Subject: Servo motor for our belt-driven feed axes

Hello,

We build transfer machines. Their feed axes run on toothed belts, with the pulley clamped straight on the motor shaft. We need a permanent-magnet AC servo motor for them, 0.5 kW at 2000 rpm, with an oil seal and an absolute encoder. We will take 50,000 a year and aim to pay about 140 euros each.

Rated torque is 2.4 N m, peak 7.2 N m, top speed 3000 rpm. Our 200 V class amplifier gives 2.9 A continuously and 9 A at peak. The load's inertia at the shaft reaches 90 kg cm², and the control loop copes with up to fifteen times the motor's own. The encoder must resolve 22 bits a turn and keep its turn count on the amplifier's battery.

The belt pulls with up to 980 N at the very tip of the shaft. At that pull and 2000 rpm we want 15,000 hours of bearing life (L10). Changing a pulley can push or pull the shaft with 490 N for a moment.

The machine side is fixed: flange 130 mm square, pilot 110 h7 and 3 mm high, four 9 mm holes on a 145 mm circle. We fit M8 cap screws with spring washers from the motor's side. The shaft is plain, 24 h6, and ends 55 mm from the flange face; the pulley takes 45 mm of it. The pilot should run true to the shaft within 0.05 mm.

Behind the flange face there is 135 mm of room, and 125 mm above the shaft's axis with the plugs off. One fitter lifts the motor in, so please stay below 5.5 kg.

Oil splashes on the flange and coolant on the rest. With its plugs on, the motor must be IP67, apart from the shaft's passage. Our cables fit a four-pin MIL-DTL-5015 receptacle, insert 18-10, and a ten-pin round signal receptacle with a 21 mm flange.

Regards,
Machine purchasing

**Design reasoning**

**What the belt and the amplifier ask for**

2.4 N m at 2000 rpm is 503 W. The amplifier's 2.9 A means that the winding must give at least 0.83 N m per ampere. Ninety kg cm² divided by fifteen asks for a rotor of at least 6 kg cm², so a light rotor is no advantage. The hardest mechanical case is the belt: 980 N at the tip, outside both bearings, all day.

**Wide and short, because the flange is already wide**

The 130 mm flange allows a stator 120 mm across, with a bore of 81.6 and a stack of 23. Rated torque then needs 59 N at the bore's radius, or 10 kPa over its surface, which is modest for a motor without a fan. A 60 mm bore at the same shear needs a stack of 23 × (81.6/60)² = 43 mm. The motor would grow from 118.5 to about 138 mm behind the flange, past the 135 allowed.

**Twelve teeth wound one by one**

A one-piece stator ring needs no joints, but its slots open only 2 mm at the bore, and the wire has to be threaded through them. Each coil has 144 turns of 0.5 mm wire. That is 28 mm² of copper in a 43 mm² section, which only neat layers on an open tooth will reach. Separate teeth also need only about two thirds of the sheet that a 120 mm square blank takes, and the price aim settles it. Each tooth is 46 stamped sheets of 0.5 mm electrical steel, clinched in the die. Glass-filled PBT insulators, moulded, cap its ends, and film lines its flanks. The wound teeth are keyed and welded into a ring.

The winding is estimated at 0.85 N m per ampere warm, which gives 7.6 N m at 9 A, and at 177 V at 3000 rpm cold. Each coil is 14 m of wire and 1.25 ohm, and carries half the phase current: 12 × 1.25 × 1.45² = 32 W cold.

**A rotor heavy enough for the load**

Twenty neodymium magnets sit on a solid steel core of 73 mm, turned from tube. A laminated core would cost more and isn't needed under surface magnets. Core, magnets and shaft add up to 5.1 + 1.4 + 0.7 = 7.2 kg cm². The magnets form two rows turned by 3 degrees, half the 6-degree cogging period of twelve slots and ten poles. At 3000 rpm each magnet pulls outward with 0.0048 × 0.038 × 314² = 18 N; glue holds it and an aramid wrap secures it. The gap over the wrap is 0.6 mm.

**Bearings for a pull at the tip**

The bearing centres are 69 mm apart and the tip is 71 mm ahead of the front one. The front bearing carries 980 × 140/69 = 1990 N, the rear one 1010 N. A 63/28 in front (26.7 kN) lasts 20,200 h at 2000 rpm; a 6206 of about 20 kN would last about 8,500. The rear 6304 lasts 32,600 h.

The span matters as much. The rear bearing sits in a hub that reaches back into the encoder's cover. If its seat ended at the bracket's rear face, the span would shrink to 55 mm and the front bearing's life to about 13,900 h.

The front bearing locates the shaft both ways. A shoulder in the flange stops it rearward and the seal retainer forward, over a shim. The rear one slides under a wave washer's 125 N. It slides in a steel liner, since a bare aluminium bore would outgrow the bearing by about 0.04 mm over 80 K. The shaft is C45, turned, with ground seats and a hardened seal track. Bending at its 24 mm shoulder is 980 × 50/1357 = 36 MPa. The circlip groove governs: 980 × 62/1848 = 33 MPa, about tripled by its notch to 100, against some 250 that C45 endures.

**Three castings on one axis**

Flange, frame and rear bracket are A380 die castings. Milled from solid, the flange alone would start as 1.4 kg of plate, mostly turned into chips. At 50,000 a year the dies are the cheaper way; they ask for draft, even walls and cored corners. Frame and flange in one piece would save a joint, but the stator's bore would be blind. An open frame lets its bore and both 124 mm spigots be cut in one holding; the spigots get their last cut on a mandrel in the stator's bore. In the flange, pilot and bearing bore are cut together.

Four M5 screws enter the frame from each end. The rear bearing's load bends the front joint with 1010 × 67.5 = 68 N m; even one screw alone, 120 mm from the far edge, would see only 570 N of the 6 kN or so that it clamps with.

The frame is shrunk on the stator with 0.065 to 0.1 mm. Aluminium outgrows steel, so this grip is gone at about 75 to 105 °C. A 4 mm pin in a keyway therefore takes the torque, 7.2/0.06 = 120 N, and a retaining compound, not in the model yet, is to keep the ring on its ledge.

**Keeping oil and coolant out**

A nitrile lip seal, 28 × 45 × 7, faces the oil. O-rings close both frame joints, the retainer and the encoder cover; gaskets lie under the connector box and both receptacles.

**An encoder that ignores the shaft's play**

A disc straight on the shaft, read by a board on the housing, is cheapest. But its 1024 lines are only 0.10 mm apart at 17 mm radius, and 0.02 mm of bearing play would shift the reading by a fifth of a line. So the encoder has two small preloaded bearings of its own, and the disc keeps 0.3 mm from its slit. One centre screw fixes its hub to the shaft. A stamped spring plate lets the body follow the shaft but not turn. The turn counter alone hangs on the battery.

**Leads, assembly and service**

A ring-shaped board, soldered to 24 coil pins, makes the star. Three 0.75 mm² leads, laced to it, pass through a bushed hole into the connector box. The earth lead ends on a screw in the bracket.

The frame goes over the stator first. The rotor is built into the flange with its bearing, circlip, retainer and seal, then guided into the stator on a fixture, because the magnets pull. Bracket, box and encoder follow. For service the cover comes off by four screws and the encoder by three more; loops in the wires allow it. The rotor comes out only with the flange.

**Check against the brief**

- Torque, speed and current: to be tested, with the winding's temperature at 2.4 N m.
- Load inertia: met, 90/7.2 = 12.5 times, with fifteen allowed.
- Bearing life: met, 20,200 h at the worse bearing for 15,000 asked.
- Axial 490 N: met; with the preload, 615 N at most on the retainer's four M4 screws, which clamp with about 10 kN at 2 N m.
- Encoder: battery count provided. For 22 bits the electronics must split each of the 1024 lines into 4096 steps; this and the accuracy are to be tested.
- Flange, shaft and receptacles: met, with 130 mm square, pilot 110 h7 × 3, 9 mm holes on 145, shaft 24 h6 out to 55 mm, insert 18-10 and ten pins on 21 mm. The corner scoops leave 0.2 mm beside a seated M8 head, so flat washers don't fit.
- Pilot run-out: to be tested. Pilot to bearing bore may take 0.04 of the 0.05 mm; the sum with the bearing's run-out and fit must be worked out first. The pilot and the stator's bore need gauging of their own.
- Room: met, 118.5 of 135 mm behind the face and 112.5 of 125 mm above the axis.
- Mass: met, 4.8 kg against 5.5.
- IP67: to be tested. The stator pin's hole goes through the frame's wall and relies on its press fit; it needs a sealant, which the model lacks.
- Price: not costed; quotes must be set against the 140 euros. Die castings, single teeth and a core from plain tube serve it.

Two weak spots remain. Only 1.15 mm of frame is left under the rear O-ring groove, and its give under the last cut is to be worked out. A hot stator depends on its compound to stay seated; one must be chosen for the winding's heat.

design.py (build123d, millimetres) builds the pieces and their assembly, and ends with product, the parts list, where each made piece names the folder of its shop programs. Its other words: bodies: what moves as one, the first standing still; joins: how the copies of a body hold; joints: a tree, each at 0 in the pose drawn; flexible: thin and springy; cables: drawn only; order: each copy with the way it comes from, and how far; show: about six seconds of the product at work; stands: false if it is held, hung or bolted down; mounted: what a wall, door or bench holds; in_place: wound, tied or threaded where it sits; yearly: how many are made in a year; spec: the ratings, loads, sizes and flows of such a product; drives: what moves each axis; tolerances: datums, sizes and fits that matter, by piece. Part 1 of 3:

FILE: design.py
"""AC servo motor, 130 frame, 0.5 kW at 2000 rpm, with oil seal and absolute encoder.

Pieces on the motor's axis have z pointing to the rear and y up. A station (*_AT) is a distance behind the flange face.
"""
from functools import cache
from math import cos, radians, sin, tan

from build123d import *


# ---- Housing
SQUARE = 130
AXIS_H = SQUARE / 2
LOBE, SCOOP_R, EDGE_R = 43, 12, 2  # the corners are scooped out for M8 cap screws on DIN 7980 washers
TIE_R, TIE_ANGLE = 68, 30  # M5 screws into both ends of the frame, one at each corner
STOCK = 0.6  # on cast faces that are machined
SPIGOT_D, SPIGOT_L, SPIGOT_PLAY = 124, 5.5, 0.02  # the frame's two spigots, j6 in H7
SPIGOT_LIMITS = (-0.011, 0.014)  # j6
SPIGOT_CORD, SPIGOT_GLAND, SPIGOT_GROOVE_W = 1.2, 0.9, 1.6  # an O-ring is stretched into a groove on each
CORD, GLAND, GROOVE_W = 1.5, 1.15, 2  # the other O-rings' cord, and the room that it is squeezed into
GROOVE_LAND, RAMP_W, RAMP_L = 1.4, 0.4, 0.9  # from a joint face to its groove; the ramp that leads an O-ring in
RECESS_L = SPIGOT_L + 0.3
ROOM_D = 120.5  # inside the flange and the bracket
LEAD_IN, MOULD_PLAY = 0.5, 0.2
EDGE_BREAK = 0.3  # round the turned faces that a hand meets
RIB_W, ROOT_R = 3, 0.6
CORE_WALL, CORNER_POCKET = 2.4, 27  # round the pockets that core out the corners which have no screw
PIN_R, PIN_OFF, PIN_D = 65.8, 6, 4  # cored holes, so many degrees beside each screw
TAP_PITCH = {2.5: 0.45, 3: 0.5, 4: 0.7, 5: 0.8}
CLEARANCE = {2.5: 2.9, 3: 3.4, 4: 4.5, 5: 5.5}
M3_WASHER, M4_WASHER, M5_WASHER = (3.1, 5.6, 1), (4.1, 7, 1.2), (5.1, 8.8, 1.6)  # DIN 7980, captive on their screws

# ---- Front flange: standard 130 servo face, pilot 110 h7, four holes of 9 on 145
CORNER_D, CORNER_R, PLATE_T = 165, 8, 12
PILOT_D, PILOT_L, PILOT_CHAMFER = 109.98, 3, 0.7
PILOT_LIMITS, PILOT_RUN_OUT = (-0.015, 0.02), 0.04  # 110 h7
MOUNT_PCD, MOUNT_D = 145, 9
FLANGE_DRAFT = 1.2
TIE_POCKET_W, TIE_POCKET_L, TIE_POCKET_DRAFT = 13, 7, 4
RETAINER_SEAT_D, RETAINER_SEAT_AT = 89, 4.2
BEARING_SHIM = (55, 67.9, 0.2)  # DIN 988, picked in steps of 0.02 to suit the bearing's width
CLAMP_GAP = 0.03  # left by the shim under the retainer: it closes at 1 kN a screw, and the seat takes the rest
RETAINER_GLAND = GLAND - CLAMP_GAP
EAR_PIN_R, EAR_PIN_ANGLE = 75.5, 7.6  # two cored holes in the back of each ear, clear of the bolt's head
FLANGE_PIN_OFF = 7.4  # the cored hole between a screw and its ear stands clear of the screw's pocket
FRONT_HUB_D, FRONT_HUB_END, FRONT_LIP_D = 77, 27, 61
FRONT_LAND_D, FRONT_LAND_L = 75, 8.5  # turned on the hub with the recess; the front is cut on it
FLANGE_WALL, FLANGE_RIB_END, FLANGE_BOSS_D, FLANGE_BOSS_END = 4, 11, 9.4, 17.5

# ---- Frame
FRAME_AT, FRAME_L = 17.5, 35.5
FRAME_HALF, FRAME_DRAFT = 64.9, 0.85
TOP_GROOVES, TOP_GROOVE_W = (16, 22, 28), 3
SIDE_GROOVE, SIDE_GROOVE_W, GROOVE_DEPTH = 26, 7.6, 2.4
FRAME_POCKET = 31.5
FRAME_LEDGE_D = 118.5  # the stator stops on this ledge
FRAME_RUN_OUT = 0.02  # of the stator's seat to the spigots
STATOR_PIN_D, STATOR_PIN_L, STATOR_PIN_AT, STATOR_PIN_Y = 4, 6, 45, 58.4  # keys the stator; it stands under the box's skirt
DOWEL_GRIP = 0.02
TIE_THREAD, RELIEF_W, RELIEF_DEPTH = 14.5, 1.1, 0.2
LABEL_L, LABEL_H, LABEL_T, LABEL_AT = 27, 24, 0.2, 36

# ---- Rear bracket
BRACKET_AT, BRACKET_L = FRAME_AT + FRAME_L, 27.3
BRACKET_DRAFT, BRACKET_CROWN = 1, 1  # its sides are crowned toward the rear
BRACKET_WALL, BRACKET_RIB_H = 5, 6
REAR_HUB_D, REAR_HUB_WALL, REAR_HOLE_D = 66, 2.5, 42  # the bearing's hub reaches into the encoder's cover
BUSH_D, BUSH_GRIP, BUSH_AHEAD = 58, 0.08, 1  # a steel liner for the sliding bearing
REGISTER_D, REGISTER_BORE, REGISTER_L, REGISTER_PLAY = 80, 73.5, 5.5, 0.05  # for the encoder's cover
FRONT_PIN_L, REAR_PIN_L, BRACKET_WEB = 13.5, 8, 3  # the cored holes come from both faces and leave a web
PAD_W, PAD_H = 58, 68.5
WELL_W, WELL_L, WELL_DEPTH = 30, 18, 4.5  # in the pad, for the leads and the earth lug
SIDE_WELL_W, SIDE_WELL_L, SIDE_WELL_X = 5.4, 11.5, -24.3  # cores out the pad's thick end
LEAD_HOLE_D, LEAD_HOLE_L, LEAD_HOLE_X, LEAD_HOLE_AT = 8, 7, -6, 70  # from the middle of the box
EARTH_X, EARTH_AT, EARTH_THREAD, EARTH_SEAT_D, EARTH_SEAT_L = 8.5, 69.5, 10, 9, 0.3  # tapped through, spot-faced and masked
TOOTHED_WASHER = (4.3, 8, 0.5)  # DIN 6797 A

# ---- Seal retainer
RETAINER_D, RETAINER_T = 88, PILOT_L + RETAINER_SEAT_AT - CLAMP_GAP
RETAINER_PCD, RETAINER_NOTCH_W, RETAINER_NOTCH_L, RETAINER_THREAD = 78, 10, 4.2, 8.5
POCKET_IN_R, POCKET_OUT_R, POCKET_DEPTH, POCKET_DRAFT = 26, 41, 4, 20
POCKET_RIB_W, POCKET_LAND_W = 3, 19
SEAL_D, SEAL_W = 45, 7
SEAL_LIP_D, SEAL_LIP_T = 41.5, 1

# ---- Shaft and bearings
SHAFT_D, SHAFT_OUT, SHAFT_USABLE = 24, 55, 50  # shaft end 24 h6
TRACK_D, CENTRE_D, SHOULDER_R = 27.97, 4.5, 1
# 980 N on the shaft's tip puts 1990 N on the front bearing and 1010 N on the rear one: L10 is 20,200 h and 32,600 h at 2000 rpm
FRONT_BEARING, FRONT_BEARING_AT = (28, 68, 18), 7  # 63/28, C = 26.7 kN
REAR_BEARING, REAR_BEARING_AT = (20, 52, 15), 77.5  # 6304, C = 15.9 kN
JOURNAL_GRIP, REAR_SEAT_PLAY = 0.01, 0.01  # k5 journals; the rear outer ring slides in its liner
JOURNAL_LIMITS = (0.002 - JOURNAL_GRIP, 0.011 - JOURNAL_GRIP)  # k5
CLIP_GROOVE_D, CLIP_GROOVE_W, CLIP_T = 26.6, 1.6, 1.5  # DIN 471 for 28
COLLAR_D, CORE_SEAT_D, CORE_GRIP, REAR_STEP_D = 38, 34, 0.06, 27
TAIL_D, TAIL_END, TAIL_THREAD = 7.99, 100, 9
WAVE_WASHER, WAVE_GAP, WAVE_PRESS, WAVES = (45, 51.4, 0.5), 2, 0.15, 4  # 125 N of preload
FRONT_BEARING_END = FRONT_BEARING_AT + FRONT_BEARING[2]
REAR_BEARING_END = REAR_BEARING_AT + REAR_BEARING[2]

# ---- Rotor: ten poles in two staggered rows, 7.3 kg cm2
STACK_AT, STACK_L = 28, 23
POLES, STAGGER, MAGNET_ARC = 10, 3, 32
CORE_D, ROTOR_D, CROWN_R, GLUE, WRAP_T = 73, 79.8, 16.5, 0.04, 0.3
CORE_HUB_D, CORE_HUB_L = 56, 4  # a hub behind the magnets, where the rotor is balanced
STACK_END, CORE_L = STACK_AT + STACK_L, STACK_L + CORE_HUB_L

# ---- Stator: twelve keyed teeth, each an interlocked stack with one coil
TEETH, SHEET_T = 12, 0.5
SHEETS = round(STACK_L / SHEET_T)
STATOR_D, STATOR_GRIP, BORE_D = 120, 0.1, 81.6
TOOTH_W, SHOE_X, SHOE_ARC, SHOE_TIP, YOKE_X = 11, 43, 27.2, 1, 52.8
KEY_AT_R, KEY_R, KEY_PLAY = 56.8, 1.2, 0.03
WELD_NOTCH_ARC, WELD_NOTCH_DEPTH = 1.5, 0.8  # each seam lies in a vee below the ring's outside
KEYWAY_W, KEYWAY_X = STATOR_PIN_D + 0.05, STATOR_PIN_Y - 0.2  # in every tooth's back: the winder grips there, and one takes the frame's pin
DIMPLES, DIMPLE_D, DIMPLE_H = ((47.5, 0), (56, -9.5), (56, 9.5)), 2, 0.25  # the die presses each sheet's dimples into the next
PEG_X, PEG_D, PEG_PLAY, PEG_L, LEG_AT, LEG_D = 55.2, 2, 0.1, 2.5, (42.25, 8.55), 1.4  # an insulator stands in the yoke and behind both shoes
CAP_T, CAP_R, CHEEK_T = 4, 1.5, 1.5
INNER_CHEEK_W, INNER_CHEEK_H, OUTER_CHEEK_W, OUTER_CHEEK_H = 21.6, 8.6, 26.2, 11
LINER_T, LINER_R, LINER_OUT = 0.25, 0.25, 2.5  # the film runs past both ends of the stack, and its flap folds over the coil
COIL_IN_X, COIL_OUT_X = SHOE_X + LINER_T, YOKE_X - LINER_T
COIL_IN_T, COIL_OUT_T = 3.6, 5.7  # 144 turns of 0.5 wire in layers: 0.85 N m an ampere at the shaft when warm, 177 V at 3000 rpm when cold
BOBBIN_W = TOOTH_W + 2 * LINER_T

# ---- Connections: both ends of a coil are wrapped on pins of its rear insulator, and a ring-shaped board is soldered on to all 24
START, FINISH = (55.6, -5), (55.6, 5)
TERMINAL_D, TERMINAL_GRIP, TERMINAL_AT, TERMINAL_L, TERMINAL_HOLE_D = 1.2, 0.04, 2.6, 12, 1.4
TERMINAL_BOSS_D, TERMINAL_BOSS_H, WIRE_NOTCH_W = 3.8, 6.5, 1.5
RING_AT, RING_D, RING_BORE, RING_T = STACK_END + OUTER_CHEEK_H, 116, 61, 1.6
RING_R = {"W": 33, "V": 37.5, "U": 42, "N": 46.5, "LINK": 51}  # tracks 2 wide and 2.5 apart
STARTS = "UNNVWNNUVNNW"  # the track that each coil starts on; the finishes are linked in pairs, which gives two branches a phase
LEAD_ANGLE, CRIMP_D, CRIMP_L, CRIMP_H = 15, 2.2, 7, 1.7  # the phase leads end in crimped pins
LACE_D, LACE_HOLE_D = 0.8, 1.2  # a cord ties the leads to the board, so that their slack can't reach the shaft
LACE_R, LACE_W = RING_R["V"], RING_R["U"] - RING_R["V"]  # its holes lie between the tracks

# ---- Connector box, with z up from the bracket's pad and y to the rear
BOX_X, BOX_AT = 13.5, 57.8
BOX_W, BOX_H, BOX_CHAMFER, BOX_SKIRT, BOX_DRAFT = 37.5, 22, 1.5, 2.6, 1.1
FOOT_W, FOOT_L, FOOT_Y, FOOT_H, FOOT_SEAT_H, FOOT_SEAT, FOOT_SEAT_R = 57, 26, 9.4, 7, 4.3, 8, 2.5
FOOT_SCREWS, FOOT_THREAD = (50, 17.6), 5.5
HUMP_W, HUMP_H, FOOT_BLEND_R = 35, 11.2, 2
BOX_ROOM_D, BOX_FLOOR, WINDOW_W, WINDOW_L, WINDOW_H = 30, 3.8, 30, 18, 8.5
GASKET_W, GASKET_T, GASKET_GAP = 40, 1.5, 1.2

# ---- Power receptacle: MIL-DTL-5015 shell 18, insert 18-10, thread 1 1/8-18 UNEF
POWER_SQUARE, POWER_T, POWER_HOLES, POWER_THREAD = 35, 2.8, 27, 7.5
POWER_D, POWER_NECK_D, POWER_L, POWER_BACK_L, POWER_CUP_L = 28.6, 26, 18.8, 5, 4
POWER_PITCH, POWER_TURNS = 25.4 / 18, 10
POWER_PIN_R, POWER_PIN_D = 5.6, 2.4
LEAD_D, LEAD_BEND = 1.7, 6.5  # 0.75 mm2 in ETFE, 600 V
SHIM_T, SHIM_GAP = 0.5, 0.4  # the receptacles' gaskets
CAP_D, CAP_L, CAP_RIM_D, CAP_WALL = 30, 13, 34, 1.2

# ---- Encoder: a unit on bearings of its own, which rides on the shaft's tail while a leaf spring keeps it from turning
COVER_AT, COVER_L = BRACKET_AT + BRACKET_L, 38.2
COVER_D, COVER_ROOM_D, COVER_RIM_D, COVER_RIM_T, COVER_END_T = 85.5, 79.4, 91, 4, 2.5
COVER_PCD, COVER_LUG_D, COVER_THREAD, COVER_RING_BORE = 97, 10, 8, 79.5
COVER_PAD_W, COVER_PAD_H, COVER_PAD_L = 25, 46, 33.5
SIGNAL_Z, SIGNAL_SQUARE, SIGNAL_T, SIGNAL_HOLES, SIGNAL_THREAD = 20.9, 21, 2, 15, 4.3
SIGNAL_D, SIGNAL_L, SIGNAL_BACK_D, SIGNAL_BACK_L = 14, 9.5, 12, 6
SIGNAL_HOLE_D, SIGNAL_HOLE_L = 12.5, 9
ENCODER_BEARING, ENCODER_BEARING_AT, ENCODER_SEAT_PLAY = (12, 18, 4), 94, 0.02  # two 6701, C4 for their press fit; their outer rings are bonded in as the spring has set them
ENCODER_WAVE, ENCODER_WAVE_GAP = (16.2, 17.8, 0.2), 1.5  # 11 N of preload
ENCODER_BEARING_END = ENCODER_BEARING_AT + 2 * ENCODER_BEARING[2] + ENCODER_WAVE_GAP
TETHER_D, TETHER_BORE, TETHER_T, TETHER_TURN, TETHER_ROOM = 69, 26, 0.4, 45, 0.8
BLADE_W, BLADE_L, SLIT_W, BLADE_X = 0.8, 31, 1, 29
EAR_R, EAR_D, EAR_THREAD, ANCHOR_R, ANCHOR_D = 33, 7, 8, 17.5, 6.4  # the ears are screwed to the bracket, the anchors to the base
TETHER_AT = REAR_BEARING_END + WAVE_GAP + REAR_HUB_WALL + TETHER_ROOM
BASE_AT = TETHER_AT + TETHER_T + TETHER_ROOM
BASE_D, BASE_T, BASE_NOSE_D, BASE_LIP_D, BASE_LIP_T = 57, 2, 24, 16.4, 1
BASE_PCD, BASE_BOSS_D, BASE_THREAD = 50, 6.8, 6.5
DOWEL_D, DOWEL_L, DOWEL_IN, DOWEL_ANGLE, DOWEL_BOSS_D = 2.5, 6, 4, 150, 6  # they place the board; reamed as the bearings' seat is bored
BOARD_AT, BOARD_D, BOARD_T, BOARD_NOTCH, BOARD_HOLE_D, BOARD_SCREW_D = 109, 58, 1.6, 5, 8.5, 3.2
DISC_AT, DISC_D, DISC_BORE, DISC_T, TRACK_R = 105.5, 42, 12, 1, 17  # 0.3 from the slit
DISC_PLAY = 0.2  # room to centre the disc's tracks to 0.002, under a microscope and on the turning hub, before its glue is cured
TURN_MAGNET = (12, 18, 1.5)  # two poles, for the turn counter
HUB_AT, HUB_STEP_D, HUB_SEAT_D, HUB_SEAT_T, HUB_WEB, HUB_END = 93.5, 13.6, 20, 1.5, 2.5, 108.3
EMITTER_D, EMITTER_L, EMITTER_AT, DETECTOR_W, DETECTOR_T, SLIT_T = 4.8, 4.5, 100.5, 7, 1.7, 0.5
HEADER_Y, HEADER_PINS, HEADER_PITCH = 16, 6, 1.25
EMITTER_PADS = ((-10.2, -14.5), (-6.5, -14.5))

# ---- Shipping guard on the shaft
SLEEVE_L, SLEEVE_T, SLEEVE_GRIP, BAND_AT, BAND_T = 62, 0.2, 0.1, -27, 1.3

ON_FLOOR = (Align.CENTER, Align.CENTER, Align.MIN)


def slope(length, degrees):
    return length * tan(radians(degrees))


def polar(r, degrees):
    return r * cos(radians(degrees)), r * sin(radians(degrees))


def ring_of(r, count, first=0):
    return [polar(r, first + k * 360 / count) for k in range(count)]


def grid_of(w, l, x=0, y=0):
    return [(x + i * w / 2, y + j * l / 2) for i, j in ((-1, -1), (1, -1), (1, 1), (-1, 1))]


TIE_HOLES, PIN_HOLES, SIDE_PIN_HOLES = ring_of(TIE_R, 4, TIE_ANGLE), ring_of(PIN_R, 4, TIE_ANGLE + PIN_OFF), ring_of(PIN_R, 4, TIE_ANGLE - PIN_OFF)
MOUNT_HOLES, RETAINER_HOLES = ring_of(MOUNT_PCD / 2, 4, 45), ring_of(RETAINER_PCD / 2, 4, 45)
COVER_HOLES, BASE_HOLES = ring_of(COVER_PCD / 2, 4, 45), ring_of(BASE_PCD / 2, 3)
EARS, ANCHORS, DOWELS = ring_of(EAR_R, 2, TETHER_TURN), ring_of(ANCHOR_R, 2, TETHER_TURN + 90), ring_of(BASE_PCD / 2, 2, DOWEL_ANGLE)
FOOT_HOLES = grid_of(*FOOT_SCREWS, y=FOOT_Y)


def half_section(points, rounded=(), radius=1.5):
    """Half a section through the axis from (r, z) points, with the corners of the given numbers rounded."""
    with BuildSketch(Plane.XZ) as section:
        Polygon(*points, align=None)
        if rounded:
            fillet([section.vertices().sort_by_distance((*points[k], 0))[0] for k in rounded], radius)
    return section.sketch


def drilled_depth(d, thread):
    return thread + 2 * TAP_PITCH[d]


@cache
def tapped_hole(d, thread, point=31):
    """A blind thread going down from z = 0, with the tap drill's run-out and point."""
    core, depth = (d - TAP_PITCH[d]) / 2, drilled_depth(d, thread)
    with BuildPart() as hole:
        revolve(half_section([(0, 0), (d / 2, 0), (d / 2, -thread), (core, -thread), (core, -depth), (0, -depth - slope(core, point))]), Axis.Z)
    return hole.part


def groove(r, to_r, z, width):
    """The section of a turned groove."""
    return half_section([(r, z), (to_r, z), (to_r, z + width), (r, z + width)])


def end_face(part, z):
    """The largest flat face across the axis at z."""
    return part.faces().filter_by(Plane.XY).filter_by_position(Axis.Z, z - 0.01, z + 0.01).sort_by(SortBy.AREA)[-1]


def body_outline(half, lobe, crown=0, z=0):
    """The housing's section: a square with scooped corners, its sides falling away by the crown."""
    with BuildSketch(Plane.XY.offset(z)) as outline:
        with BuildLine():
            for quarter in range(4):
                a, b, c, d, e = (Vector(p).rotate(Axis.Z, 90 * quarter) for p in ((half - crown, -lobe), (half, 0), (half - crown, lobe), (lobe, lobe), (lobe, half - crown)))
                ThreePointArc(a, b, c) if crown else Line(a, c)
                Polyline(c, d, e)
        make_face()
        fillet([v for v in outline.vertices() if abs(abs(v.X) - abs(v.Y)) < 1], SCOOP_R)
        fillet([v for v in outline.vertices() if Vector(v.X, v.Y).length > Vector(half - crown, lobe).length - 0.1], EDGE_R)
    return outline.sketch


def corner_pockets(z, start, corner=1.3):
    """Pockets between the spigot and the outline, one in each corner without a screw, from the distance start off the side's middle outward"""
    with BuildSketch(Plane.XY.offset(z)) as pockets:
        side = FRAME_HALF - 0.5 - CORE_WALL
        with PolarLocations(0, 4):
            Polygon((LOBE, CORE_WALL - LOBE + 0.5), (side, CORE_WALL - LOBE + 0.5), (side, -start), (LOBE, -start), align=None)
        Circle(SPIGOT_D / 2 + CORE_WALL - 0.4, mode=Mode.SUBTRACT)
        fillet(pockets.vertices(), corner)
    return pockets.sketch


# ---------------------------------------------------------------- front flange
FLANGE_FACE = [(PILOT_D / 2 - PILOT_CHAMFER, -PILOT_L), (PILOT_D / 2, PILOT_CHAMFER - PILOT_L), (PILOT_D / 2, 0), (CORNER_D / 2 + 1, 0)]
FLANGE_BORE = [
    (RETAINER_SEAT_D / 2 + 0.3, -PILOT_L), (RETAINER_SEAT_D / 2, 0.3 - PILOT_L), (RETAINER_SEAT_D / 2, RETAINER_SEAT_AT),
    (FRONT_BEARING[1] / 2 + 2, RETAINER_SEAT_AT), (FRONT_BEARING[1] / 2 + 2, RETAINER_SEAT_AT + RETAINER_GLAND),
    (FRONT_BEARING[1] / 2 + 0.3, RETAINER_SEAT_AT + RETAINER_GLAND), (FRONT_BEARING[1] / 2, RETAINER_SEAT_AT + RETAINER_GLAND + 0.3),
    (FRONT_BEARING[1] / 2, FRONT_BEARING_END), (FRONT_LIP_D / 2 - 1, FRONT_BEARING_END)]
FLANGE_LAND = [(FRONT_LAND_D / 2, FRONT_HUB_END), (FRONT_LAND_D / 2, FRONT_HUB_END - FRONT_LAND_L), (FRONT_HUB_D / 2 + 1, FRONT_HUB_END - FRONT_LAND_L)]


def recess(z, way):
    """The seat for one of the frame's spigots and its O-ring, from the joint face at z inward."""
    r = (SPIGOT_D + SPIGOT_PLAY) / 2
    return [(r + RAMP_W, z), (r, z + way * RAMP_L), (r, z + way * RECESS_L), (ROOM_D / 2 - 1.5, z + way * RECESS_L)]


@cache
def flange_envelope():
    with BuildPart() as envelope:
        with BuildSketch(Plane.XY.offset(-STOCK)) as plate:
            Rectangle(SQUARE, SQUARE)
            Circle(CORNER_D / 2, mode=Mode.INTERSECT)
            fillet(plate.vertices(), CORNER_R)
        extrude(amount=FRAME_AT + 2 * STOCK, taper=FLANGE_DRAFT)
    return envelope.part


@cache
def flange_front_cores():
    """The retainer's seat, the bearing's bore, the screw pockets and the mounting holes, as cast. A pocket's core runs on past the plate's edge, and shuts on its drafted flanks."""
    seat, bore, lip = RETAINER_SEAT_D / 2 - STOCK, FRONT_BEARING[1] / 2 - STOCK / 2, FRONT_LIP_D / 2
    floor, bottom = RETAINER_SEAT_AT - STOCK, FRONT_BEARING_END - STOCK
    with BuildPart() as cores:
        with BuildSketch(Plane.XY.offset(-STOCK)):
            for quarter, (x, y) in enumerate(TIE_HOLES):
                with Locations(Location((x, y), 90 * quarter) * Pos(TIE_POCKET_W / 2, 0)):
                    SlotCenterToCenter(TIE_POCKET_W, TIE_POCKET_W)
        extrude(amount=TIE_POCKET_L + STOCK, taper=TIE_POCKET_DRAFT)
        fillet(cores.edges().group_by(Axis.Z)[-1], 0.8)
        with Locations(*[(x, y, -STOCK) for x, y in MOUNT_HOLES]):
            Cone(MOUNT_D / 2 - 0.26, MOUNT_D / 2 - 0.66, PLATE_T + STOCK, align=ON_FLOOR)
        revolve(half_section([(0, -PILOT_L - STOCK), (seat + 0.3, -PILOT_L - STOCK), (seat - 0.2, floor), (bore, floor), (bore - 0.75, bottom),
                              (lip + 0.3, bottom), (lip, FRONT_HUB_END), (0, FRONT_HUB_END)], rounded=(2, 4), radius=0.8), Axis.Z)
    return cores.part


@cache
def flange_casting():
    back, web, step = FRAME_AT + STOCK, RETAINER_SEAT_AT + FLANGE_WALL, RETAINER_SEAT_D / 2 + FLANGE_WALL
    hub, pilot = FRONT_HUB_D / 2, PILOT_D / 2 + STOCK
    with BuildPart() as casting:
        # Plate, and behind it a neck with the housing's outline
        extrude(body_outline(SQUARE / 2 + 0.1, LOBE, z=PLATE_T), amount=back - PLATE_T, taper=2)
        with Locations((0, 0, -STOCK)):
            Box(CORNER_D, CORNER_D, PLATE_T + STOCK, align=ON_FLOOR)
        add(flange_envelope(), mode=Mode.INTERSECT)
        revolve(half_section([(0, -PILOT_L - STOCK), (pilot - 0.1, -PILOT_L - STOCK), (pilot + 0.1, -STOCK), (pilot + 2, -STOCK), (0, 0)], rounded=(2,), radius=0.8), Axis.Z)
        # Room for the coil ends, bearing hub, ribs and screw bosses
        revolve(half_section([(hub - 0.4, back), (hub, web), (step, web), (step + 0.4, FLANGE_WALL), (ROOM_D / 2 - 0.4, FLANGE_WALL), (ROOM_D / 2, back)],
                             rounded=(1, 2, 3, 4), radius=1), Axis.Z, mode=Mode.SUBTRACT)
        revolve(half_section([(0, back), (hub - 0.4, back), (hub - 0.7, FRONT_HUB_END), (0, FRONT_HUB_END)]), Axis.Z)
        with BuildSketch(Plane.XY.offset(FLANGE_WALL - 1)):
            with PolarLocations((hub + ROOM_D / 2) / 2, 8):
                Rectangle(ROOM_D / 2 - hub + 3, RIB_W + 1)
        ribs = extrude(amount=FLANGE_RIB_END - FLANGE_WALL + 1, taper=4, mode=Mode.PRIVATE)
        with BuildSketch(Plane.XY.offset(web - 1)):
            with PolarLocations((RETAINER_PCD - FLANGE_BOSS_D / 2) / 2, 4, 45):
                SlotCenterToCenter(FLANGE_BOSS_D / 2, FLANGE_BOSS_D)
        bosses = extrude(amount=FLANGE_BOSS_END - web + 1, taper=3.5, mode=Mode.PRIVATE)
        plain = casting.part
        add([ribs, bosses])
        fillet(new_edges(plain, ribs, bosses, combined=casting.part), ROOT_R)
        add(flange_front_cores(), mode=Mode.SUBTRACT)
        # Cored holes
        extrude(corner_pockets(back, CORNER_POCKET), amount=FLANGE_WALL - back, taper=2.6, mode=Mode.SUBTRACT)
        fillet(casting.edges(Select.LAST).group_by(Axis.Z)[0], ROOT_R - 0.1)
        with Locations(*[(x, y, FLANGE_WALL + 0.5) for x, y in ring_of(PIN_R, 4, TIE_ANGLE + FLANGE_PIN_OFF)]):
            Cone(PIN_D / 2 - 0.45, PIN_D / 2, back - FLANGE_WALL - 0.5, align=ON_FLOOR, mode=Mode.SUBTRACT)
        with Locations(*[(x, y, TIE_POCKET_L + 2) for x, y in SIDE_PIN_HOLES]):
            Cone(PIN_D / 2 - 0.45, PIN_D / 2, back - TIE_POCKET_L - 2, align=ON_FLOOR, mode=Mode.SUBTRACT)
        with Locations(*[(x, y, FLANGE_WALL + 1) for side in (-1, 1) for x, y in ring_of(EAR_PIN_R, 4, 45 + side * EAR_PIN_ANGLE)]):
            Cone(PIN_D / 2 - 0.4, PIN_D / 2, PLATE_T - FLANGE_WALL - 1, align=ON_FLOOR, mode=Mode.SUBTRACT)
        with Locations(*[(x, y, TIE_POCKET_L) for x, y in TIE_HOLES]):
            Cone(CLEARANCE[5] / 2 - 0.8, CLEARANCE[5] / 2 - 0.2, back - TIE_POCKET_L, align=ON_FLOOR, mode=Mode.SUBTRACT)
    return casting.part


def make_front_flange():
    far, out = CORNER_D / 2 + 1, -PILOT_L - 1
    with BuildPart() as flange:
        add(flange_casting())
        revolve(half_section([*FLANGE_FACE[::-1], *FLANGE_BORE, (0, FRONT_BEARING_END), (0, out), (far, out)]), Axis.Z, mode=Mode.SUBTRACT)
        revolve(half_section([(far, FRAME_AT), *recess(FRAME_AT, -1), (ROOM_D / 2 - 1.5, FRAME_AT + 1), (far, FRAME_AT + 1)]), Axis.Z, mode=Mode.SUBTRACT)
        revolve(half_section([*FLANGE_LAND, (FRONT_HUB_D / 2 + 1, FRONT_HUB_END)]), Axis.Z, mode=Mode.SUBTRACT)
        chamfer(end_face(flange.part, 0).outer_wire().edges(), EDGE_BREAK)
        with Locations(*[Location((x, y, 0), (180, 0, 0)) for x, y in MOUNT_HOLES]):
            CounterSinkHole(MOUNT_D / 2, MOUNT_D / 2 + EDGE_BREAK, counter_sink_angle=90)
        with Locations(*TIE_HOLES):
            Hole(CLEARANCE[5] / 2)
        with Locations(*[Location((x, y, RETAINER_SEAT_AT), (180, 0, 0)) for x, y in RETAINER_HOLES]):
            add(tapped_hole(4, RETAINER_THREAD), mode=Mode.SUBTRACT)
    return flange.part


# ---------------------------------------------------------------- frame
FRAME_BORE_D, FRAME_LEDGE = STATOR_D - STATOR_GRIP, STACK_AT - FRAME_AT
FRAME_BORE = [(FRAME_BORE_D / 2 + 0.3, FRAME_L + SPIGOT_L), (FRAME_BORE_D / 2, FRAME_L + SPIGOT_L - 1), (FRAME_BORE_D / 2, FRAME_LEDGE),
              (FRAME_LEDGE_D / 2, FRAME_LEDGE), (FRAME_LEDGE_D / 2, -SPIGOT_L)]
SPIGOT_GROOVES = (-GROOVE_LAND - SPIGOT_GROOVE_W, FRAME_L + GROOVE_LAND)
PIN_FACE = Plane(origin=(0, FRAME_HALF, STATOR_PIN_AT - FRAME_AT), x_dir=(-1, 0, 0), z_dir=(0, 1, 0))


def spigot(z, way):
    """One end of the frame, from the spigot's tip out to the rim of the joint face at z."""
    return [(SPIGOT_D / 2 - 0.3, z + way * SPIGOT_L), (SPIGOT_D / 2, z + way * (SPIGOT_L - 0.3)), (SPIGOT_D / 2, z), (CORNER_D / 2 - 3, z)]


@cache
def frame_rear_cores():
    """The bore as cast, which narrows toward the front, and the rear halves of the corner holes"""
    front, back, r = -SPIGOT_L - STOCK, FRAME_L + SPIGOT_L + STOCK, FRAME_BORE_D / 2 - 0.3
    with BuildPart() as cores:
        with Locations((0, 0, front)):
            Cone(r - slope(back - front, 1.5), r, back - front, align=ON_FLOOR)
        extrude(corner_pockets(FRAME_L + STOCK, FRAME_POCKET), amount=-FRAME_L / 2 - STOCK, taper=2.3)
        with Locations(*[(x, y, FRAME_L / 2) for x, y in TIE_HOLES + PIN_HOLES]):
            Cone(PIN_D / 2 - 0.65, PIN_D / 2, FRAME_L / 2 + STOCK, align=ON_FLOOR)
    return cores.part


@cache
def frame_casting():
    back, length = FRAME_L + STOCK, FRAME_L + 2 * STOCK
    with BuildPart() as casting:
        with BuildSketch(Plane.XY.offset(back)):
            add(body_outline(FRAME_HALF, LOBE))
            with Locations(*[(i * x, j * FRAME_HALF) for x in TOP_GROOVES for i in (-1, 1) for j in (-1, 1)]):
                RectangleRounded(TOP_GROOVE_W - 0.6, 2 * GROOVE_DEPTH - 0.6, 0.8, mode=Mode.SUBTRACT)
            with Locations(*grid_of(2 * FRAME_HALF, 2 * SIDE_GROOVE)):
                RectangleRounded(2 * GROOVE_DEPTH, SIDE_GROOVE_W, 0.8, mode=Mode.SUBTRACT)
        extrude(amount=-length, taper=FRAME_DRAFT)
        # Spigots and cored holes
        r = SPIGOT_D / 2 + STOCK / 2
        revolve(half_section([(0, -SPIGOT_L - STOCK), (r, -SPIGOT_L - STOCK), (r + 0.2, -STOCK), (r + 1, -STOCK), (r + 1, back), (r + 0.2, back),
                              (r, back + SPIGOT_L), (0, back + SPIGOT_L)], rounded=(2, 5), radius=0.6), Axis.Z)
        add(frame_rear_cores(), mode=Mode.SUBTRACT)
        extrude(corner_pockets(-STOCK, FRAME_POCKET), amount=length / 2, taper=2.3, mode=Mode.SUBTRACT)
        with Locations(*[(x, y, -STOCK) for x, y in TIE_HOLES + PIN_HOLES]):
            Cone(PIN_D / 2, PIN_D / 2 - 0.65, length / 2, align=ON_FLOOR, mode=Mode.SUBTRACT)
    return casting.part


def make_frame():
    far, out = CORNER_D / 2 - 3, SPIGOT_L + 1
    with BuildPart() as frame:
        add(frame_casting())
        revolve(half_section([*spigot(FRAME_L, 1)[::-1], *FRAME_BORE, *spigot(0, -1), (far, -out), (0, -out), (0, FRAME_L + out), (far, FRAME_L + out)]), Axis.Z, mode=Mode.SUBTRACT)
        with Locations(*TIE_HOLES):
            Hole((5 - TAP_PITCH[5]) / 2)
            with Locations((0, 0, FRAME_L), Rotation(180, 0, 0)):
                add(tapped_hole(5, TIE_THREAD), mode=Mode.SUBTRACT)
        with Locations((0, 0, FRAME_LEDGE)):  # relief, so that the stator's edge seats
            Cylinder(FRAME_BORE_D / 2 + RELIEF_DEPTH, RELIEF_W, align=ON_FLOOR, mode=Mode.SUBTRACT)
        for z in SPIGOT_GROOVES:
            revolve(groove(SPIGOT_D / 2 + 1, SPIGOT_D / 2 - SPIGOT_GLAND, z, SPIGOT_GROOVE_W), Axis.Z, mode=Mode.SUBTRACT)
        with Locations(PIN_FACE):
            CounterSinkHole((STATOR_PIN_D - DOWEL_GRIP) / 2, STATOR_PIN_D / 2 + LEAD_IN, STATOR_PIN_L, 90)
    return frame.part


# ---------------------------------------------------------------- rear bracket
BRACKET_FLOOR, REAR_SEAT_END, LUG_END = BRACKET_L - BRACKET_WALL, REAR_BEARING_END + WAVE_GAP - BRACKET_AT, TETHER_AT - BRACKET_AT
REAR_HUB_END, REGISTER_END = REAR_SEAT_END + REAR_HUB_WALL, BRACKET_L + REGISTER_L
BEARING_SEAT = [(BUSH_D / 2 + LEAD_IN, BRACKET_FLOOR), (BUSH_D / 2, BRACKET_FLOOR + LEAD_IN), (BUSH_D / 2, REAR_SEAT_END), (REAR_HOLE_D / 2 - 1, REAR_SEAT_END)]
REGISTER = [(REGISTER_D / 2 - RAMP_W, REGISTER_END), (REGISTER_D / 2, REGISTER_END - RAMP_L), (REGISTER_D / 2, BRACKET_L), (CORNER_D / 2 + 1, BRACKET_L)]
PAD_FACE = Plane(origin=(-BOX_X, PAD_H, BOX_AT - BRACKET_AT), x_dir=(-1, 0, 0), z_dir=(0, 1, 0))  # the box's own frame
BRACKET_PINS = [*PIN_HOLES, *[(x, y) for x, y in SIDE_PIN_HOLES if y < LOBE]]  # none under the pad's well
LEAD_HOLE, EARTH_HOLE = (LEAD_HOLE_X, LEAD_HOLE_AT - BOX_AT, -WELL_DEPTH), (EARTH_X, EARTH_AT - BOX_AT, -WELL_DEPTH)


@cache
def bracket_room():
    """All that the die's core forms from the joint face: the room behind the winding, less ribs and bosses, the liner's bore and the corner holes."""
    wall, seat, floor, hub = BRACKET_FLOOR, BUSH_D / 2 - STOCK / 2, REAR_SEAT_END - STOCK, REAR_HUB_D / 2
    with BuildPart() as room:
        revolve(half_section([(0, -STOCK), (ROOM_D / 2, -STOCK), (ROOM_D / 2 - 0.75, wall), (seat, wall), (seat - 0.7, floor), (REAR_HOLE_D / 2 + 0.3, floor),
                              (REAR_HOLE_D / 2, REAR_HUB_END), (0, REAR_HUB_END)], rounded=(2, 4), radius=1.2), Axis.Z)
        with BuildSketch(Plane.XY.offset(wall + 1)):
            with PolarLocations((hub + ROOM_D / 2 + 3) / 2, 4, 45):
                RectangleRounded(ROOM_D / 2 + 3 - hub, RIB_W + 1, 1.5)
        ribs = extrude(amount=-BRACKET_RIB_H - 1, taper=4, mode=Mode.PRIVATE)
        with Locations(*[(x, y, BRACKET_L - 12) for x, y in COVER_HOLES]):
            cover_bosses = Cone(4.2, 4.8, 9, align=ON_FLOOR, mode=Mode.PRIVATE)
        plain = room.part
        add([ribs, cover_bosses], mode=Mode.SUBTRACT)
        fillet(new_edges(plain, ribs, cover_bosses, combined=room.part), ROOT_R)
        extrude(corner_pockets(-STOCK, CORNER_POCKET, 1.6), amount=wall + STOCK, taper=2)
        fillet(room.edges(Select.LAST).group_by(Axis.Z)[-1], ROOT_R)
        with Locations(*[(x, y, -STOCK) for x, y in TIE_HOLES]):
            Cone(CLEARANCE[5] / 2 + 0.9, CLEARANCE[5] / 2 + 0.15, BRACKET_L - BRACKET_WEB + STOCK, align=ON_FLOOR)
        with Locations(*[(x, y, -STOCK) for x, y in BRACKET_PINS]):
            Cone(PIN_D / 2, PIN_D / 2 - 0.5, FRONT_PIN_L + STOCK, align=ON_FLOOR)
    return room.part


@cache
def bracket_well():
    """What the die's slide forms in the pad."""
    with BuildPart() as well:
        with BuildSketch(PAD_FACE.offset(1.5)):
            with Locations((0, FOOT_Y)):
                RectangleRounded(WELL_W, WELL_L, 3)
            with Locations((SIDE_WELL_X, FOOT_Y)):
                RectangleRounded(SIDE_WELL_W, SIDE_WELL_L, 2)
        extrude(amount=-WELL_DEPTH - 1.5, taper=4.5)
        fillet(well.edges().group_by(Axis.Y)[0], 0.8)
    return well.part


@cache
def bracket_casting():
    back, length = BRACKET_L + STOCK, BRACKET_L + 2 * STOCK
    fall, hub, inner, outer = slope(length, BRACKET_DRAFT), REAR_HUB_D / 2, REGISTER_BORE / 2, REGISTER_D / 2 + STOCK / 2
    with BuildPart() as casting:
        loft([body_outline(SQUARE / 2, LOBE + 0.2, 0.1, -STOCK), body_outline(SQUARE / 2 - fall, LOBE + 0.2 - fall, BRACKET_CROWN, back)], ruled=True)
        # Pad for the connector box
        with BuildSketch(Plane.XY.offset(-STOCK)):
            with Locations((-BOX_X, PAD_H + STOCK + 0.1)):
                Rectangle(PAD_W, 10, align=(Align.CENTER, Align.MAX))
        extrude(amount=length, taper=BRACKET_DRAFT)
        # The bearing's hub with two lugs for the encoder, and round it the cover's register
        revolve(half_section([(0, BRACKET_L), (outer + 1.5, BRACKET_L), (outer + 1.5, back), (outer + 0.2, back), (outer, REGISTER_END), (inner + 0.35, REGISTER_END), (inner, back),
                              (hub + 0.5, back), (hub, REAR_HUB_END), (0, REAR_HUB_END)], rounded=(3, 6, 7), radius=0.8), Axis.Z)
        for x, y in EARS:
            for z, width in ((BRACKET_L, EAR_D + 2.4), (LUG_END + STOCK, EAR_D + 1)):
                with BuildSketch(Plane.XY.offset(z)):
                    with Locations(Location((x, y), TETHER_TURN)):
                        RectangleRounded(width + 2, width, 1.5)
            loft(ruled=True)
        add([bracket_room(), bracket_well()], mode=Mode.SUBTRACT)
        with Locations(*[(x, y, BRACKET_L - REAR_PIN_L) for x, y in PIN_HOLES + SIDE_PIN_HOLES]):
            Cone(PIN_D / 2 - 0.4, PIN_D / 2, REAR_PIN_L + STOCK, align=ON_FLOOR, mode=Mode.SUBTRACT)
    return casting.part


def make_rear_bracket():
    far = CORNER_D / 2 + 1
    with BuildPart() as bracket:
        add(bracket_casting())
        revolve(half_section([(far, 0), *recess(0, 1), (ROOM_D / 2 - 1.5, -1), (far, -1)]), Axis.Z, mode=Mode.SUBTRACT)
        revolve(half_section([(0, BRACKET_FLOOR), *BEARING_SEAT, (0, REAR_SEAT_END)]), Axis.Z, mode=Mode.SUBTRACT)
        revolve(half_section([(0, LUG_END), (REGISTER[0][0], LUG_END), *REGISTER, (far, LUG_END + 1), (0, LUG_END + 1)]), Axis.Z, mode=Mode.SUBTRACT)
        with Locations(*TIE_HOLES):
            Hole(CLEARANCE[5] / 2)
        with Locations(*[(x, y, BRACKET_L) for x, y in COVER_HOLES]):
            add(tapped_hole(4, COVER_THREAD), mode=Mode.SUBTRACT)
        with Locations(*[(x, y, LUG_END) for x, y in EARS]):
            add(tapped_hole(3, EAR_THREAD), mode=Mode.SUBTRACT)
        # The pad: faced, with the hole for the leads, flat-bottomed threads for the box, and the earth lug's seat
        with Locations(PAD_FACE):
            Box(2 * PAD_W, 2 * PAD_W, 2, align=ON_FLOOR, mode=Mode.SUBTRACT)
            with Locations(LEAD_HOLE):
                CounterSinkHole(LEAD_HOLE_D / 2, LEAD_HOLE_D / 2 + LEAD_IN, LEAD_HOLE_L, 90)
            with Locations(*FOOT_HOLES):
                add(tapped_hole(3, FOOT_THREAD, point=0), mode=Mode.SUBTRACT)
            with Locations(EARTH_HOLE):
                CounterBoreHole(4 / 2, EARTH_SEAT_D / 2, EARTH_SEAT_L, EARTH_THREAD)
        chamfer(end_face(bracket.part, BRACKET_L).outer_wire().edges(), EDGE_BREAK)
    return bracket.part


BUSH_L, BUSH_R, BUSH_BORE_R = BUSH_AHEAD + REAR_BEARING[2] + WAVE_GAP, (BUSH_D + BUSH_GRIP) / 2, (REAR_BEARING[1] + REAR_SEAT_PLAY) / 2
BUSH_RIM = [(BUSH_R - LEAD_IN, BUSH_L), (BUSH_R, BUSH_L - 1), (BUSH_R, 0)]
BUSH_MOUTH = [(BUSH_BORE_R + LEAD_IN, 0), (BUSH_BORE_R, LEAD_IN)]


def make_bearing_liner():
    with BuildPart() as liner:
        revolve(half_section([*BUSH_RIM, *BUSH_MOUTH, (BUSH_BORE_R, BUSH_L)]), Axis.Z)
    return liner.part


# ---------------------------------------------------------------- seal retainer
RETAINER_END, RETAINER_SPIGOT_R = PILOT_L + FRONT_BEARING_AT - BEARING_SHIM[2], FRONT_BEARING[1] / 2 - 0.03
RETAINER_BACK = [(RETAINER_SPIGOT_R - 0.3, RETAINER_END), (RETAINER_SPIGOT_R, RETAINER_END - 0.3), (RETAINER_SPIGOT_R, RETAINER_T), (RETAINER_D / 2 + 1, RETAINER_T)]
SEAL_SEAT = [(SEAL_D / 2 + 0.3, 0), (SEAL_D / 2, 0.8), (SEAL_D / 2, SEAL_W), (SEAL_LIP_D / 2 - 1, SEAL_W)]


@cache
def retainer_casting():
    back, end, lip = RETAINER_T + STOCK, RETAINER_END + STOCK, SEAL_W + SEAL_LIP_T
    seat, ring = SEAL_D / 2 - STOCK / 2, FRONT_BEARING[1] / 2
    with BuildPart() as casting:
        revolve(half_section([(seat, 0), (RETAINER_D / 2 - 0.3, 0), (RETAINER_D / 2, back), (ring + STOCK, back), (ring + STOCK - 0.2, end), (ring - 3.4, end), (ring - 3.8, lip),
                              (SEAL_LIP_D / 2, lip), (SEAL_LIP_D / 2 + 0.15, SEAL_W - STOCK), (seat - 0.45, SEAL_W - STOCK)], rounded=(1, 3, 6, 9), radius=0.6), Axis.Z)
        # Eight pockets, in pairs between the screws
        with BuildSketch() as pockets:
            Circle(POCKET_OUT_R)
            Circle(POCKET_IN_R, mode=Mode.SUBTRACT)
            for angle, width in ((0, POCKET_RIB_W), (90, POCKET_RIB_W), (45, POCKET_LAND_W), (135, POCKET_LAND_W)):
                Rectangle(RETAINER_D, width, rotation=angle, mode=Mode.SUBTRACT)
            fillet(pockets.vertices(), 2.5)
        extrude(amount=POCKET_DEPTH, taper=POCKET_DRAFT, mode=Mode.SUBTRACT)
        fillet(casting.edges().filter_by_position(Axis.Z, POCKET_DEPTH - 0.01, POCKET_DEPTH + 0.01), 0.9)
        fillet([e for e in casting.edges().filter_by_position(Axis.Z, -0.01, 0.01) if POCKET_IN_R - 1 < (e @ 0.5).length < POCKET_OUT_R + 1], 0.6)
        # Notches for the screw heads, open to the rim
        with BuildSketch():
            with PolarLocations(RETAINER_PCD / 2 + RETAINER_NOTCH_W / 2, 4, 45):
                SlotCenterToCenter(RETAINER_NOTCH_W, RETAINER_NOTCH_W)
        extrude(amount=RETAINER_NOTCH_L, taper=6, mode=Mode.SUBTRACT)
        with Locations(*[(x, y, RETAINER_NOTCH_L) for x, y in RETAINER_HOLES]):
            Cone(CLEARANCE[4] / 2 + 0.3, CLEARANCE[4] / 2, back - RETAINER_NOTCH_L, align=ON_FLOOR, mode=Mode.SUBTRACT)
    return casting.part


def make_seal_retainer():
    with BuildPart() as retainer:
        add(retainer_casting())
        revolve(half_section([(0, 0), *SEAL_SEAT, (0, SEAL_W)]), Axis.Z, mode=Mode.SUBTRACT)
        revolve(half_section([(0, RETAINER_END), *RETAINER_BACK, (RETAINER_D / 2 + 1, RETAINER_END + 1), (0, RETAINER_END + 1)]), Axis.Z, mode=Mode.SUBTRACT)
    return retainer.part


# ---------------------------------------------------------------- connector box
SKIRT_Y = BRACKET_AT - BOX_AT - 0.5  # ahead of the pad, the box hangs down over the frame
POWER_SCREWS = grid_of(POWER_HOLES, POWER_HOLES)


@cache
def box_cores():
    """The opening in the foot, the hollow under the skirt and a hole under each front screw, as cast"""
    with BuildPart() as window:
        with BuildSketch(Plane.XY.offset(-STOCK)):
            with Locations((0, FOOT_Y)):
                RectangleRounded(WINDOW_W, WINDOW_L, 3)
        extrude(amount=WINDOW_H + STOCK, taper=3.5)
        with BuildSketch(Plane.XY.offset(-BOX_SKIRT)):
            with Locations((0, (SKIRT_Y - BOX_W / 2) / 2)):
                RectangleRounded(BOX_W - 5, SKIRT_Y + BOX_W / 2 - 5, 2)
        extrude(amount=BOX_SKIRT + 1, taper=5)
        fillet([e for top in (1, WINDOW_H) for e in window.edges().filter_by_position(Axis.Z, top - 0.01, top + 0.01)], 0.8)
        with Locations(*[(x, y, 0) for x, y in POWER_SCREWS if y < 0]):
            Cone(PIN_D / 2, PIN_D / 2 - 0.45, WINDOW_H, align=ON_FLOOR)
    return window.part


def box_step(width, height):
    with BuildPart() as step:
        with BuildSketch(Plane.XY.offset(-STOCK)):
            with Locations((0, FOOT_Y)):
                RectangleRounded(width, FOOT_L, 1.5)
        extrude(amount=height + STOCK, taper=2)
    return step.part


@cache
def box_casting():
    with BuildPart() as casting:
        with BuildSketch(Plane.XY.offset(-STOCK)) as tower:
            Rectangle(BOX_W, BOX_W)
            chamfer(tower.vertices(), BOX_CHAMFER)
        upright = extrude(amount=BOX_H + 2 * STOCK, taper=BOX_DRAFT)
        # The foot, blended into the tower, and the hump over the leads
        Box(2 * FOOT_W, 2 * FOOT_W, FOOT_H, align=ON_FLOOR)
        fillet([e for e in casting.edges().filter_by_position(Axis.Z, FOOT_H - 0.01, FOOT_H + 0.01) if e.length < BOX_W], FOOT_BLEND_R)
        add(box_step(FOOT_W, HUMP_H), mode=Mode.INTERSECT)
        add([upright, box_step(FOOT_W, FOOT_H), box_step(HUMP_W, HUMP_H)])
        with BuildSketch(Plane.XY.offset(-STOCK)):
            add(tower.sketch_local)
            with Locations((0, SKIRT_Y)):
                Rectangle(BOX_W, BOX_W, align=(Align.CENTER, Align.MIN), mode=Mode.SUBTRACT)
        extrude(amount=STOCK - BOX_SKIRT, taper=4)
        # Room behind the receptacle
        revolve(half_section([(0, BOX_FLOOR), (BOX_ROOM_D / 2 - 0.75, BOX_FLOOR), (BOX_ROOM_D / 2, BOX_H + STOCK), (0, BOX_H + STOCK)], rounded=(1,)), Axis.Z, mode=Mode.SUBTRACT)
        add(box_cores(), mode=Mode.SUBTRACT)
    return casting.part

def make_connector_box():
    with BuildPart() as box:
        add(box_casting())
        split(bisect_by=Plane.XY.offset(BOX_H), keep=Keep.BOTTOM)
        # Underside: faced, with a channel for the gasket
        with Locations((0, SKIRT_Y)):
            Box(2 * FOOT_W, FOOT_W, 1, align=(Align.CENTER, Align.MIN, Align.MAX), mode=Mode.SUBTRACT)
        with BuildSketch():
            with Locations((0, SKIRT_Y)):
                RectangleRounded(GASKET_W + 1, FOOT_W, 2.5, align=(Align.CENTER, Align.MIN))
        extrude(amount=GASKET_GAP, mode=Mode.SUBTRACT)
        # Seats for the foot's screws, open to its corners
        with BuildSketch(Plane.XY.offset(FOOT_SEAT_H)):
            with Locations(*grid_of(FOOT_SCREWS[0] + FOOT_SEAT, FOOT_SCREWS[1] + FOOT_SEAT, y=FOOT_Y)):
                RectangleRounded(2 * FOOT_SEAT, 2 * FOOT_SEAT, FOOT_SEAT_R)
        extrude(amount=FOOT_H, mode=Mode.SUBTRACT)
        with Locations(*FOOT_HOLES):
            Hole(CLEARANCE[3] / 2)
        with Locations(*[(x, y, BOX_H) for x, y in POWER_SCREWS]):
            add(tapped_hole(3, POWER_THREAD), mode=Mode.SUBTRACT)
    return box.part


def make_box_gasket():
    with BuildPart() as gasket:
        with BuildSketch():
            RectangleRounded(GASKET_W, FOOT_L, 1.5)
            RectangleRounded(WINDOW_W, WINDOW_L, 3, mode=Mode.SUBTRACT)
        extrude(amount=GASKET_T)
    return gasket.part


def make_nameplate():
    with BuildPart() as plate:
        with BuildSketch():
            RectangleRounded(LABEL_L, LABEL_H, 1)
        extrude(amount=LABEL_T)
    return plate.part


# ---------------------------------------------------------------- encoder housing
SIGNAL_FACE = Plane(origin=(0, COVER_PAD_H, SIGNAL_Z), x_dir=(-1, 0, 0), z_dir=(0, 1, 0))
SIGNAL_SCREWS = grid_of(SIGNAL_HOLES, SIGNAL_HOLES)
COVER_BORE_R = (REGISTER_D + REGISTER_PLAY) / 2
COVER_MOUTH = [(COVER_BORE_R + LEAD_IN, 0), (COVER_BORE_R, LEAD_IN), (COVER_BORE_R, REGISTER_L + 0.5), (COVER_ROOM_D / 2 - 1, REGISTER_L + 0.5)]


@cache
def cover_room():
    roof = COVER_L - COVER_END_T
    with BuildPart() as room:
        revolve(half_section([(0, -STOCK), (COVER_ROOM_D / 2, -STOCK), (COVER_ROOM_D / 2 - slope(roof + STOCK, 1.6), roof), (0, roof)], rounded=(2,), radius=2), Axis.Z)
    return room.part


@cache
def cover_port():
    """The receptacle's hole as the die's slide forms it."""
    with BuildPart() as port:
        with Locations(SIGNAL_FACE.offset(-SIGNAL_HOLE_L)):
            Cone(SIGNAL_HOLE_D / 2 - 0.7, SIGNAL_HOLE_D / 2 - 0.3, SIGNAL_HOLE_L + 2, align=ON_FLOOR)
    return port.part


@cache
def cover_casting():
    with BuildPart() as casting:
        revolve(half_section([(0, -STOCK), (COVER_D / 2, -STOCK), (COVER_D / 2 - slope(COVER_L, 1.6), COVER_L), (0, COVER_L)], rounded=(2,), radius=4), Axis.Z)
        with BuildSketch(Plane.XY.offset(-STOCK)) as rim:
            Circle(COVER_RIM_D / 2)
            with PolarLocations(COVER_PCD / 2 - COVER_LUG_D / 2, 4, 45):
                SlotCenterToCenter(COVER_LUG_D, COVER_LUG_D)
            fillet([v for v in rim.vertices() if abs(Vector(v.X, v.Y).length - COVER_RIM_D / 2) < 0.01 and abs(v.Y) > 1], 2)
        extrude(amount=COVER_RIM_T + STOCK, taper=3)
        with BuildSketch(Plane.XY.offset(-STOCK)):
            with Locations((0, COVER_PAD_H + STOCK + 0.3)):
                Rectangle(COVER_PAD_W, 10, align=(Align.CENTER, Align.MAX))
        extrude(amount=COVER_PAD_L + STOCK, taper=1)
        add([cover_room(), cover_port()], mode=Mode.SUBTRACT)
        with Locations(*[(x, y, -STOCK) for x, y in COVER_HOLES]):
            Cone(CLEARANCE[4] / 2, CLEARANCE[4] / 2 + 0.35, COVER_RIM_T + STOCK, align=ON_FLOOR, mode=Mode.SUBTRACT)
    return casting.part


def make_encoder_cover():
    with BuildPart() as cover:
        add(cover_casting())
        split(bisect_by=Plane.XY)
        revolve(half_section([(0, 0), *COVER_MOUTH, (0, COVER_MOUTH[-1][1])]), Axis.Z, mode=Mode.SUBTRACT)
        revolve(groove(COVER_BORE_R - 1, REGISTER_D / 2 + GLAND, GROOVE_LAND, GROOVE_W), Axis.Z, mode=Mode.SUBTRACT)
        with Locations(SIGNAL_FACE):
            Box(COVER_D, 2 * COVER_L, 2, align=ON_FLOOR, mode=Mode.SUBTRACT)
            Hole(SIGNAL_HOLE_D / 2, SIGNAL_HOLE_L)
            with Locations(*SIGNAL_SCREWS):
                add(tapped_hole(2.5, SIGNAL_THREAD), mode=Mode.SUBTRACT)
    return cover.part


BASE_H, BASE_SEAT, BASE_NOSE_END = BOARD_AT - BASE_AT, ENCODER_BEARING_AT - BASE_AT, ENCODER_BEARING_END - BASE_AT
BASE_BORE_D, BASE_NOSE = ENCODER_BEARING[1] + ENCODER_SEAT_PLAY, BASE_SEAT - BASE_LIP_T
DOWEL_DEPTH = DOWEL_IN + 1.5


@cache
def base_core():
    """The bearings' bore as cast."""
    with BuildPart() as core:
        with Locations((0, 0, BASE_NOSE)):
            Cone(BASE_LIP_D / 2, BASE_LIP_D / 2 + 0.55, BASE_NOSE_END - BASE_NOSE, align=ON_FLOOR)
    return core.part


@cache
def base_casting():
    r, nose, rim = BASE_D / 2, BASE_NOSE_D / 2, BASE_H - 0.5
    with BuildPart() as casting:
        # Floor, bearing nose and the wall that keeps dust and light off the disc
        revolve(half_section([(0, BASE_NOSE), (nose - 0.4, BASE_NOSE), (nose, 0), (r, 0), (r - 0.3, rim), (r - 1.9, rim), (r - 2.4, BASE_T), (nose, BASE_T),
                              (nose - 0.3, BASE_NOSE_END), (0, BASE_NOSE_END)], rounded=(2, 6, 7), radius=0.8), Axis.Z)
        # Posts for the board's screws and dowels
        for places, d in ((BASE_HOLES, BASE_BOSS_D), (DOWELS, DOWEL_BOSS_D)):
            with Locations(*places):
                Cone(d / 2, d / 2 - 0.5, BASE_H + STOCK, align=ON_FLOOR)
        # Lugs for the tether and the emitter
        for angles, reach, width in (((TETHER_TURN + 90, TETHER_TURN - 90), ANCHOR_R, ANCHOR_D + 0.6), ((-90,), TRACK_R, EMITTER_D + 4)):
            with BuildSketch(Plane.XY.offset(BASE_T / 2)):
                with Locations(*[Location(polar((nose + reach) / 2, angle), angle) for angle in angles]):
                    SlotCenterToCenter(reach - nose, width)
            extrude(amount=BASE_NOSE_END - BASE_T / 2, taper=6)
        with Locations(*[(x, y, -TETHER_ROOM) for x, y in ANCHORS]):
            Cone(ANCHOR_D / 2 - 0.2, ANCHOR_D / 2, TETHER_ROOM, align=ON_FLOOR)
        # Socket for the emitter, slotted for its leads
        with BuildSketch(Plane.XY.offset(EMITTER_AT - BASE_AT)):
            with Locations((0, -TRACK_R)):
                Circle((EMITTER_D + MOULD_PLAY) / 2)
                Rectangle(3.6, 7.5, align=(Align.CENTER, Align.MAX))
        extrude(amount=BASE_NOSE_END, taper=-5, mode=Mode.SUBTRACT)
        add(base_core(), mode=Mode.SUBTRACT)
    return casting.part


def make_encoder_base():
    with BuildPart() as base:
        add(base_casting())
        split(bisect_by=Plane.XY.offset(BASE_H), keep=Keep.BOTTOM)
        with Locations((0, 0, BASE_NOSE_END)):
            CounterSinkHole(BASE_BORE_D / 2, BASE_BORE_D / 2 + 0.3, BASE_NOSE_END - BASE_SEAT, 90)
        with Locations(*ANCHORS):
            Hole(3 / 2)
        with Locations(*[(x, y, BASE_H) for x, y in BASE_HOLES]):
            add(tapped_hole(3, BASE_THREAD), mode=Mode.SUBTRACT)
        with Locations(*[(x, y, BASE_H) for x, y in DOWELS]):
            CounterSinkHole((DOWEL_D - DOWEL_GRIP) / 2, DOWEL_D / 2 + 0.3, DOWEL_DEPTH, 90)
    return base.part


def make_encoder_tether():
    """A frame that floats on two pairs of blades: those at the ears give along x, those at the anchors along y."""
    with BuildPart() as tether:
        with BuildSketch() as plate:
            Circle(TETHER_D / 2)
            Rectangle(2 * BLADE_X + BLADE_W, TETHER_D, mode=Mode.INTERSECT)
            SlotCenterToCenter(2 * EAR_R, EAR_D)
            with PolarLocations(BLADE_X - (BLADE_W + SLIT_W) / 2, 2):
                SlotOverall(BLADE_L, SLIT_W, rotation=90, mode=Mode.SUBTRACT)
            Circle(TETHER_BORE / 2, mode=Mode.SUBTRACT)
            SlotCenterToCenter(2 * ANCHOR_R, ANCHOR_D + 2 * SLIT_W, rotation=90, mode=Mode.SUBTRACT)
            with Locations(*[(0, side * ANCHOR_R + edge * (BLADE_W + SLIT_W) / 2) for side in (-1, 1) for edge in (-1, 1)]):
                SlotOverall(BLADE_L, SLIT_W, mode=Mode.SUBTRACT)
            with PolarLocations(ANCHOR_R, 2, 90):
                Rectangle(BLADE_W, BLADE_L)
                Circle(ANCHOR_D / 2)
            fillet([v for v in plate.vertices() if abs(abs(v.Y) - ANCHOR_R) < BLADE_W and abs(v.X) < ANCHOR_D or abs(v.Y) < EAR_D and BLADE_X < abs(v.X) < BLADE_X + BLADE_W], 0.5)
            with Locations(*ring_of(EAR_R, 2), *ring_of(ANCHOR_R, 2, 90)):
                Circle(CLEARANCE[3] / 2, mode=Mode.SUBTRACT)
        extrude(amount=TETHER_T)
    return tether.part
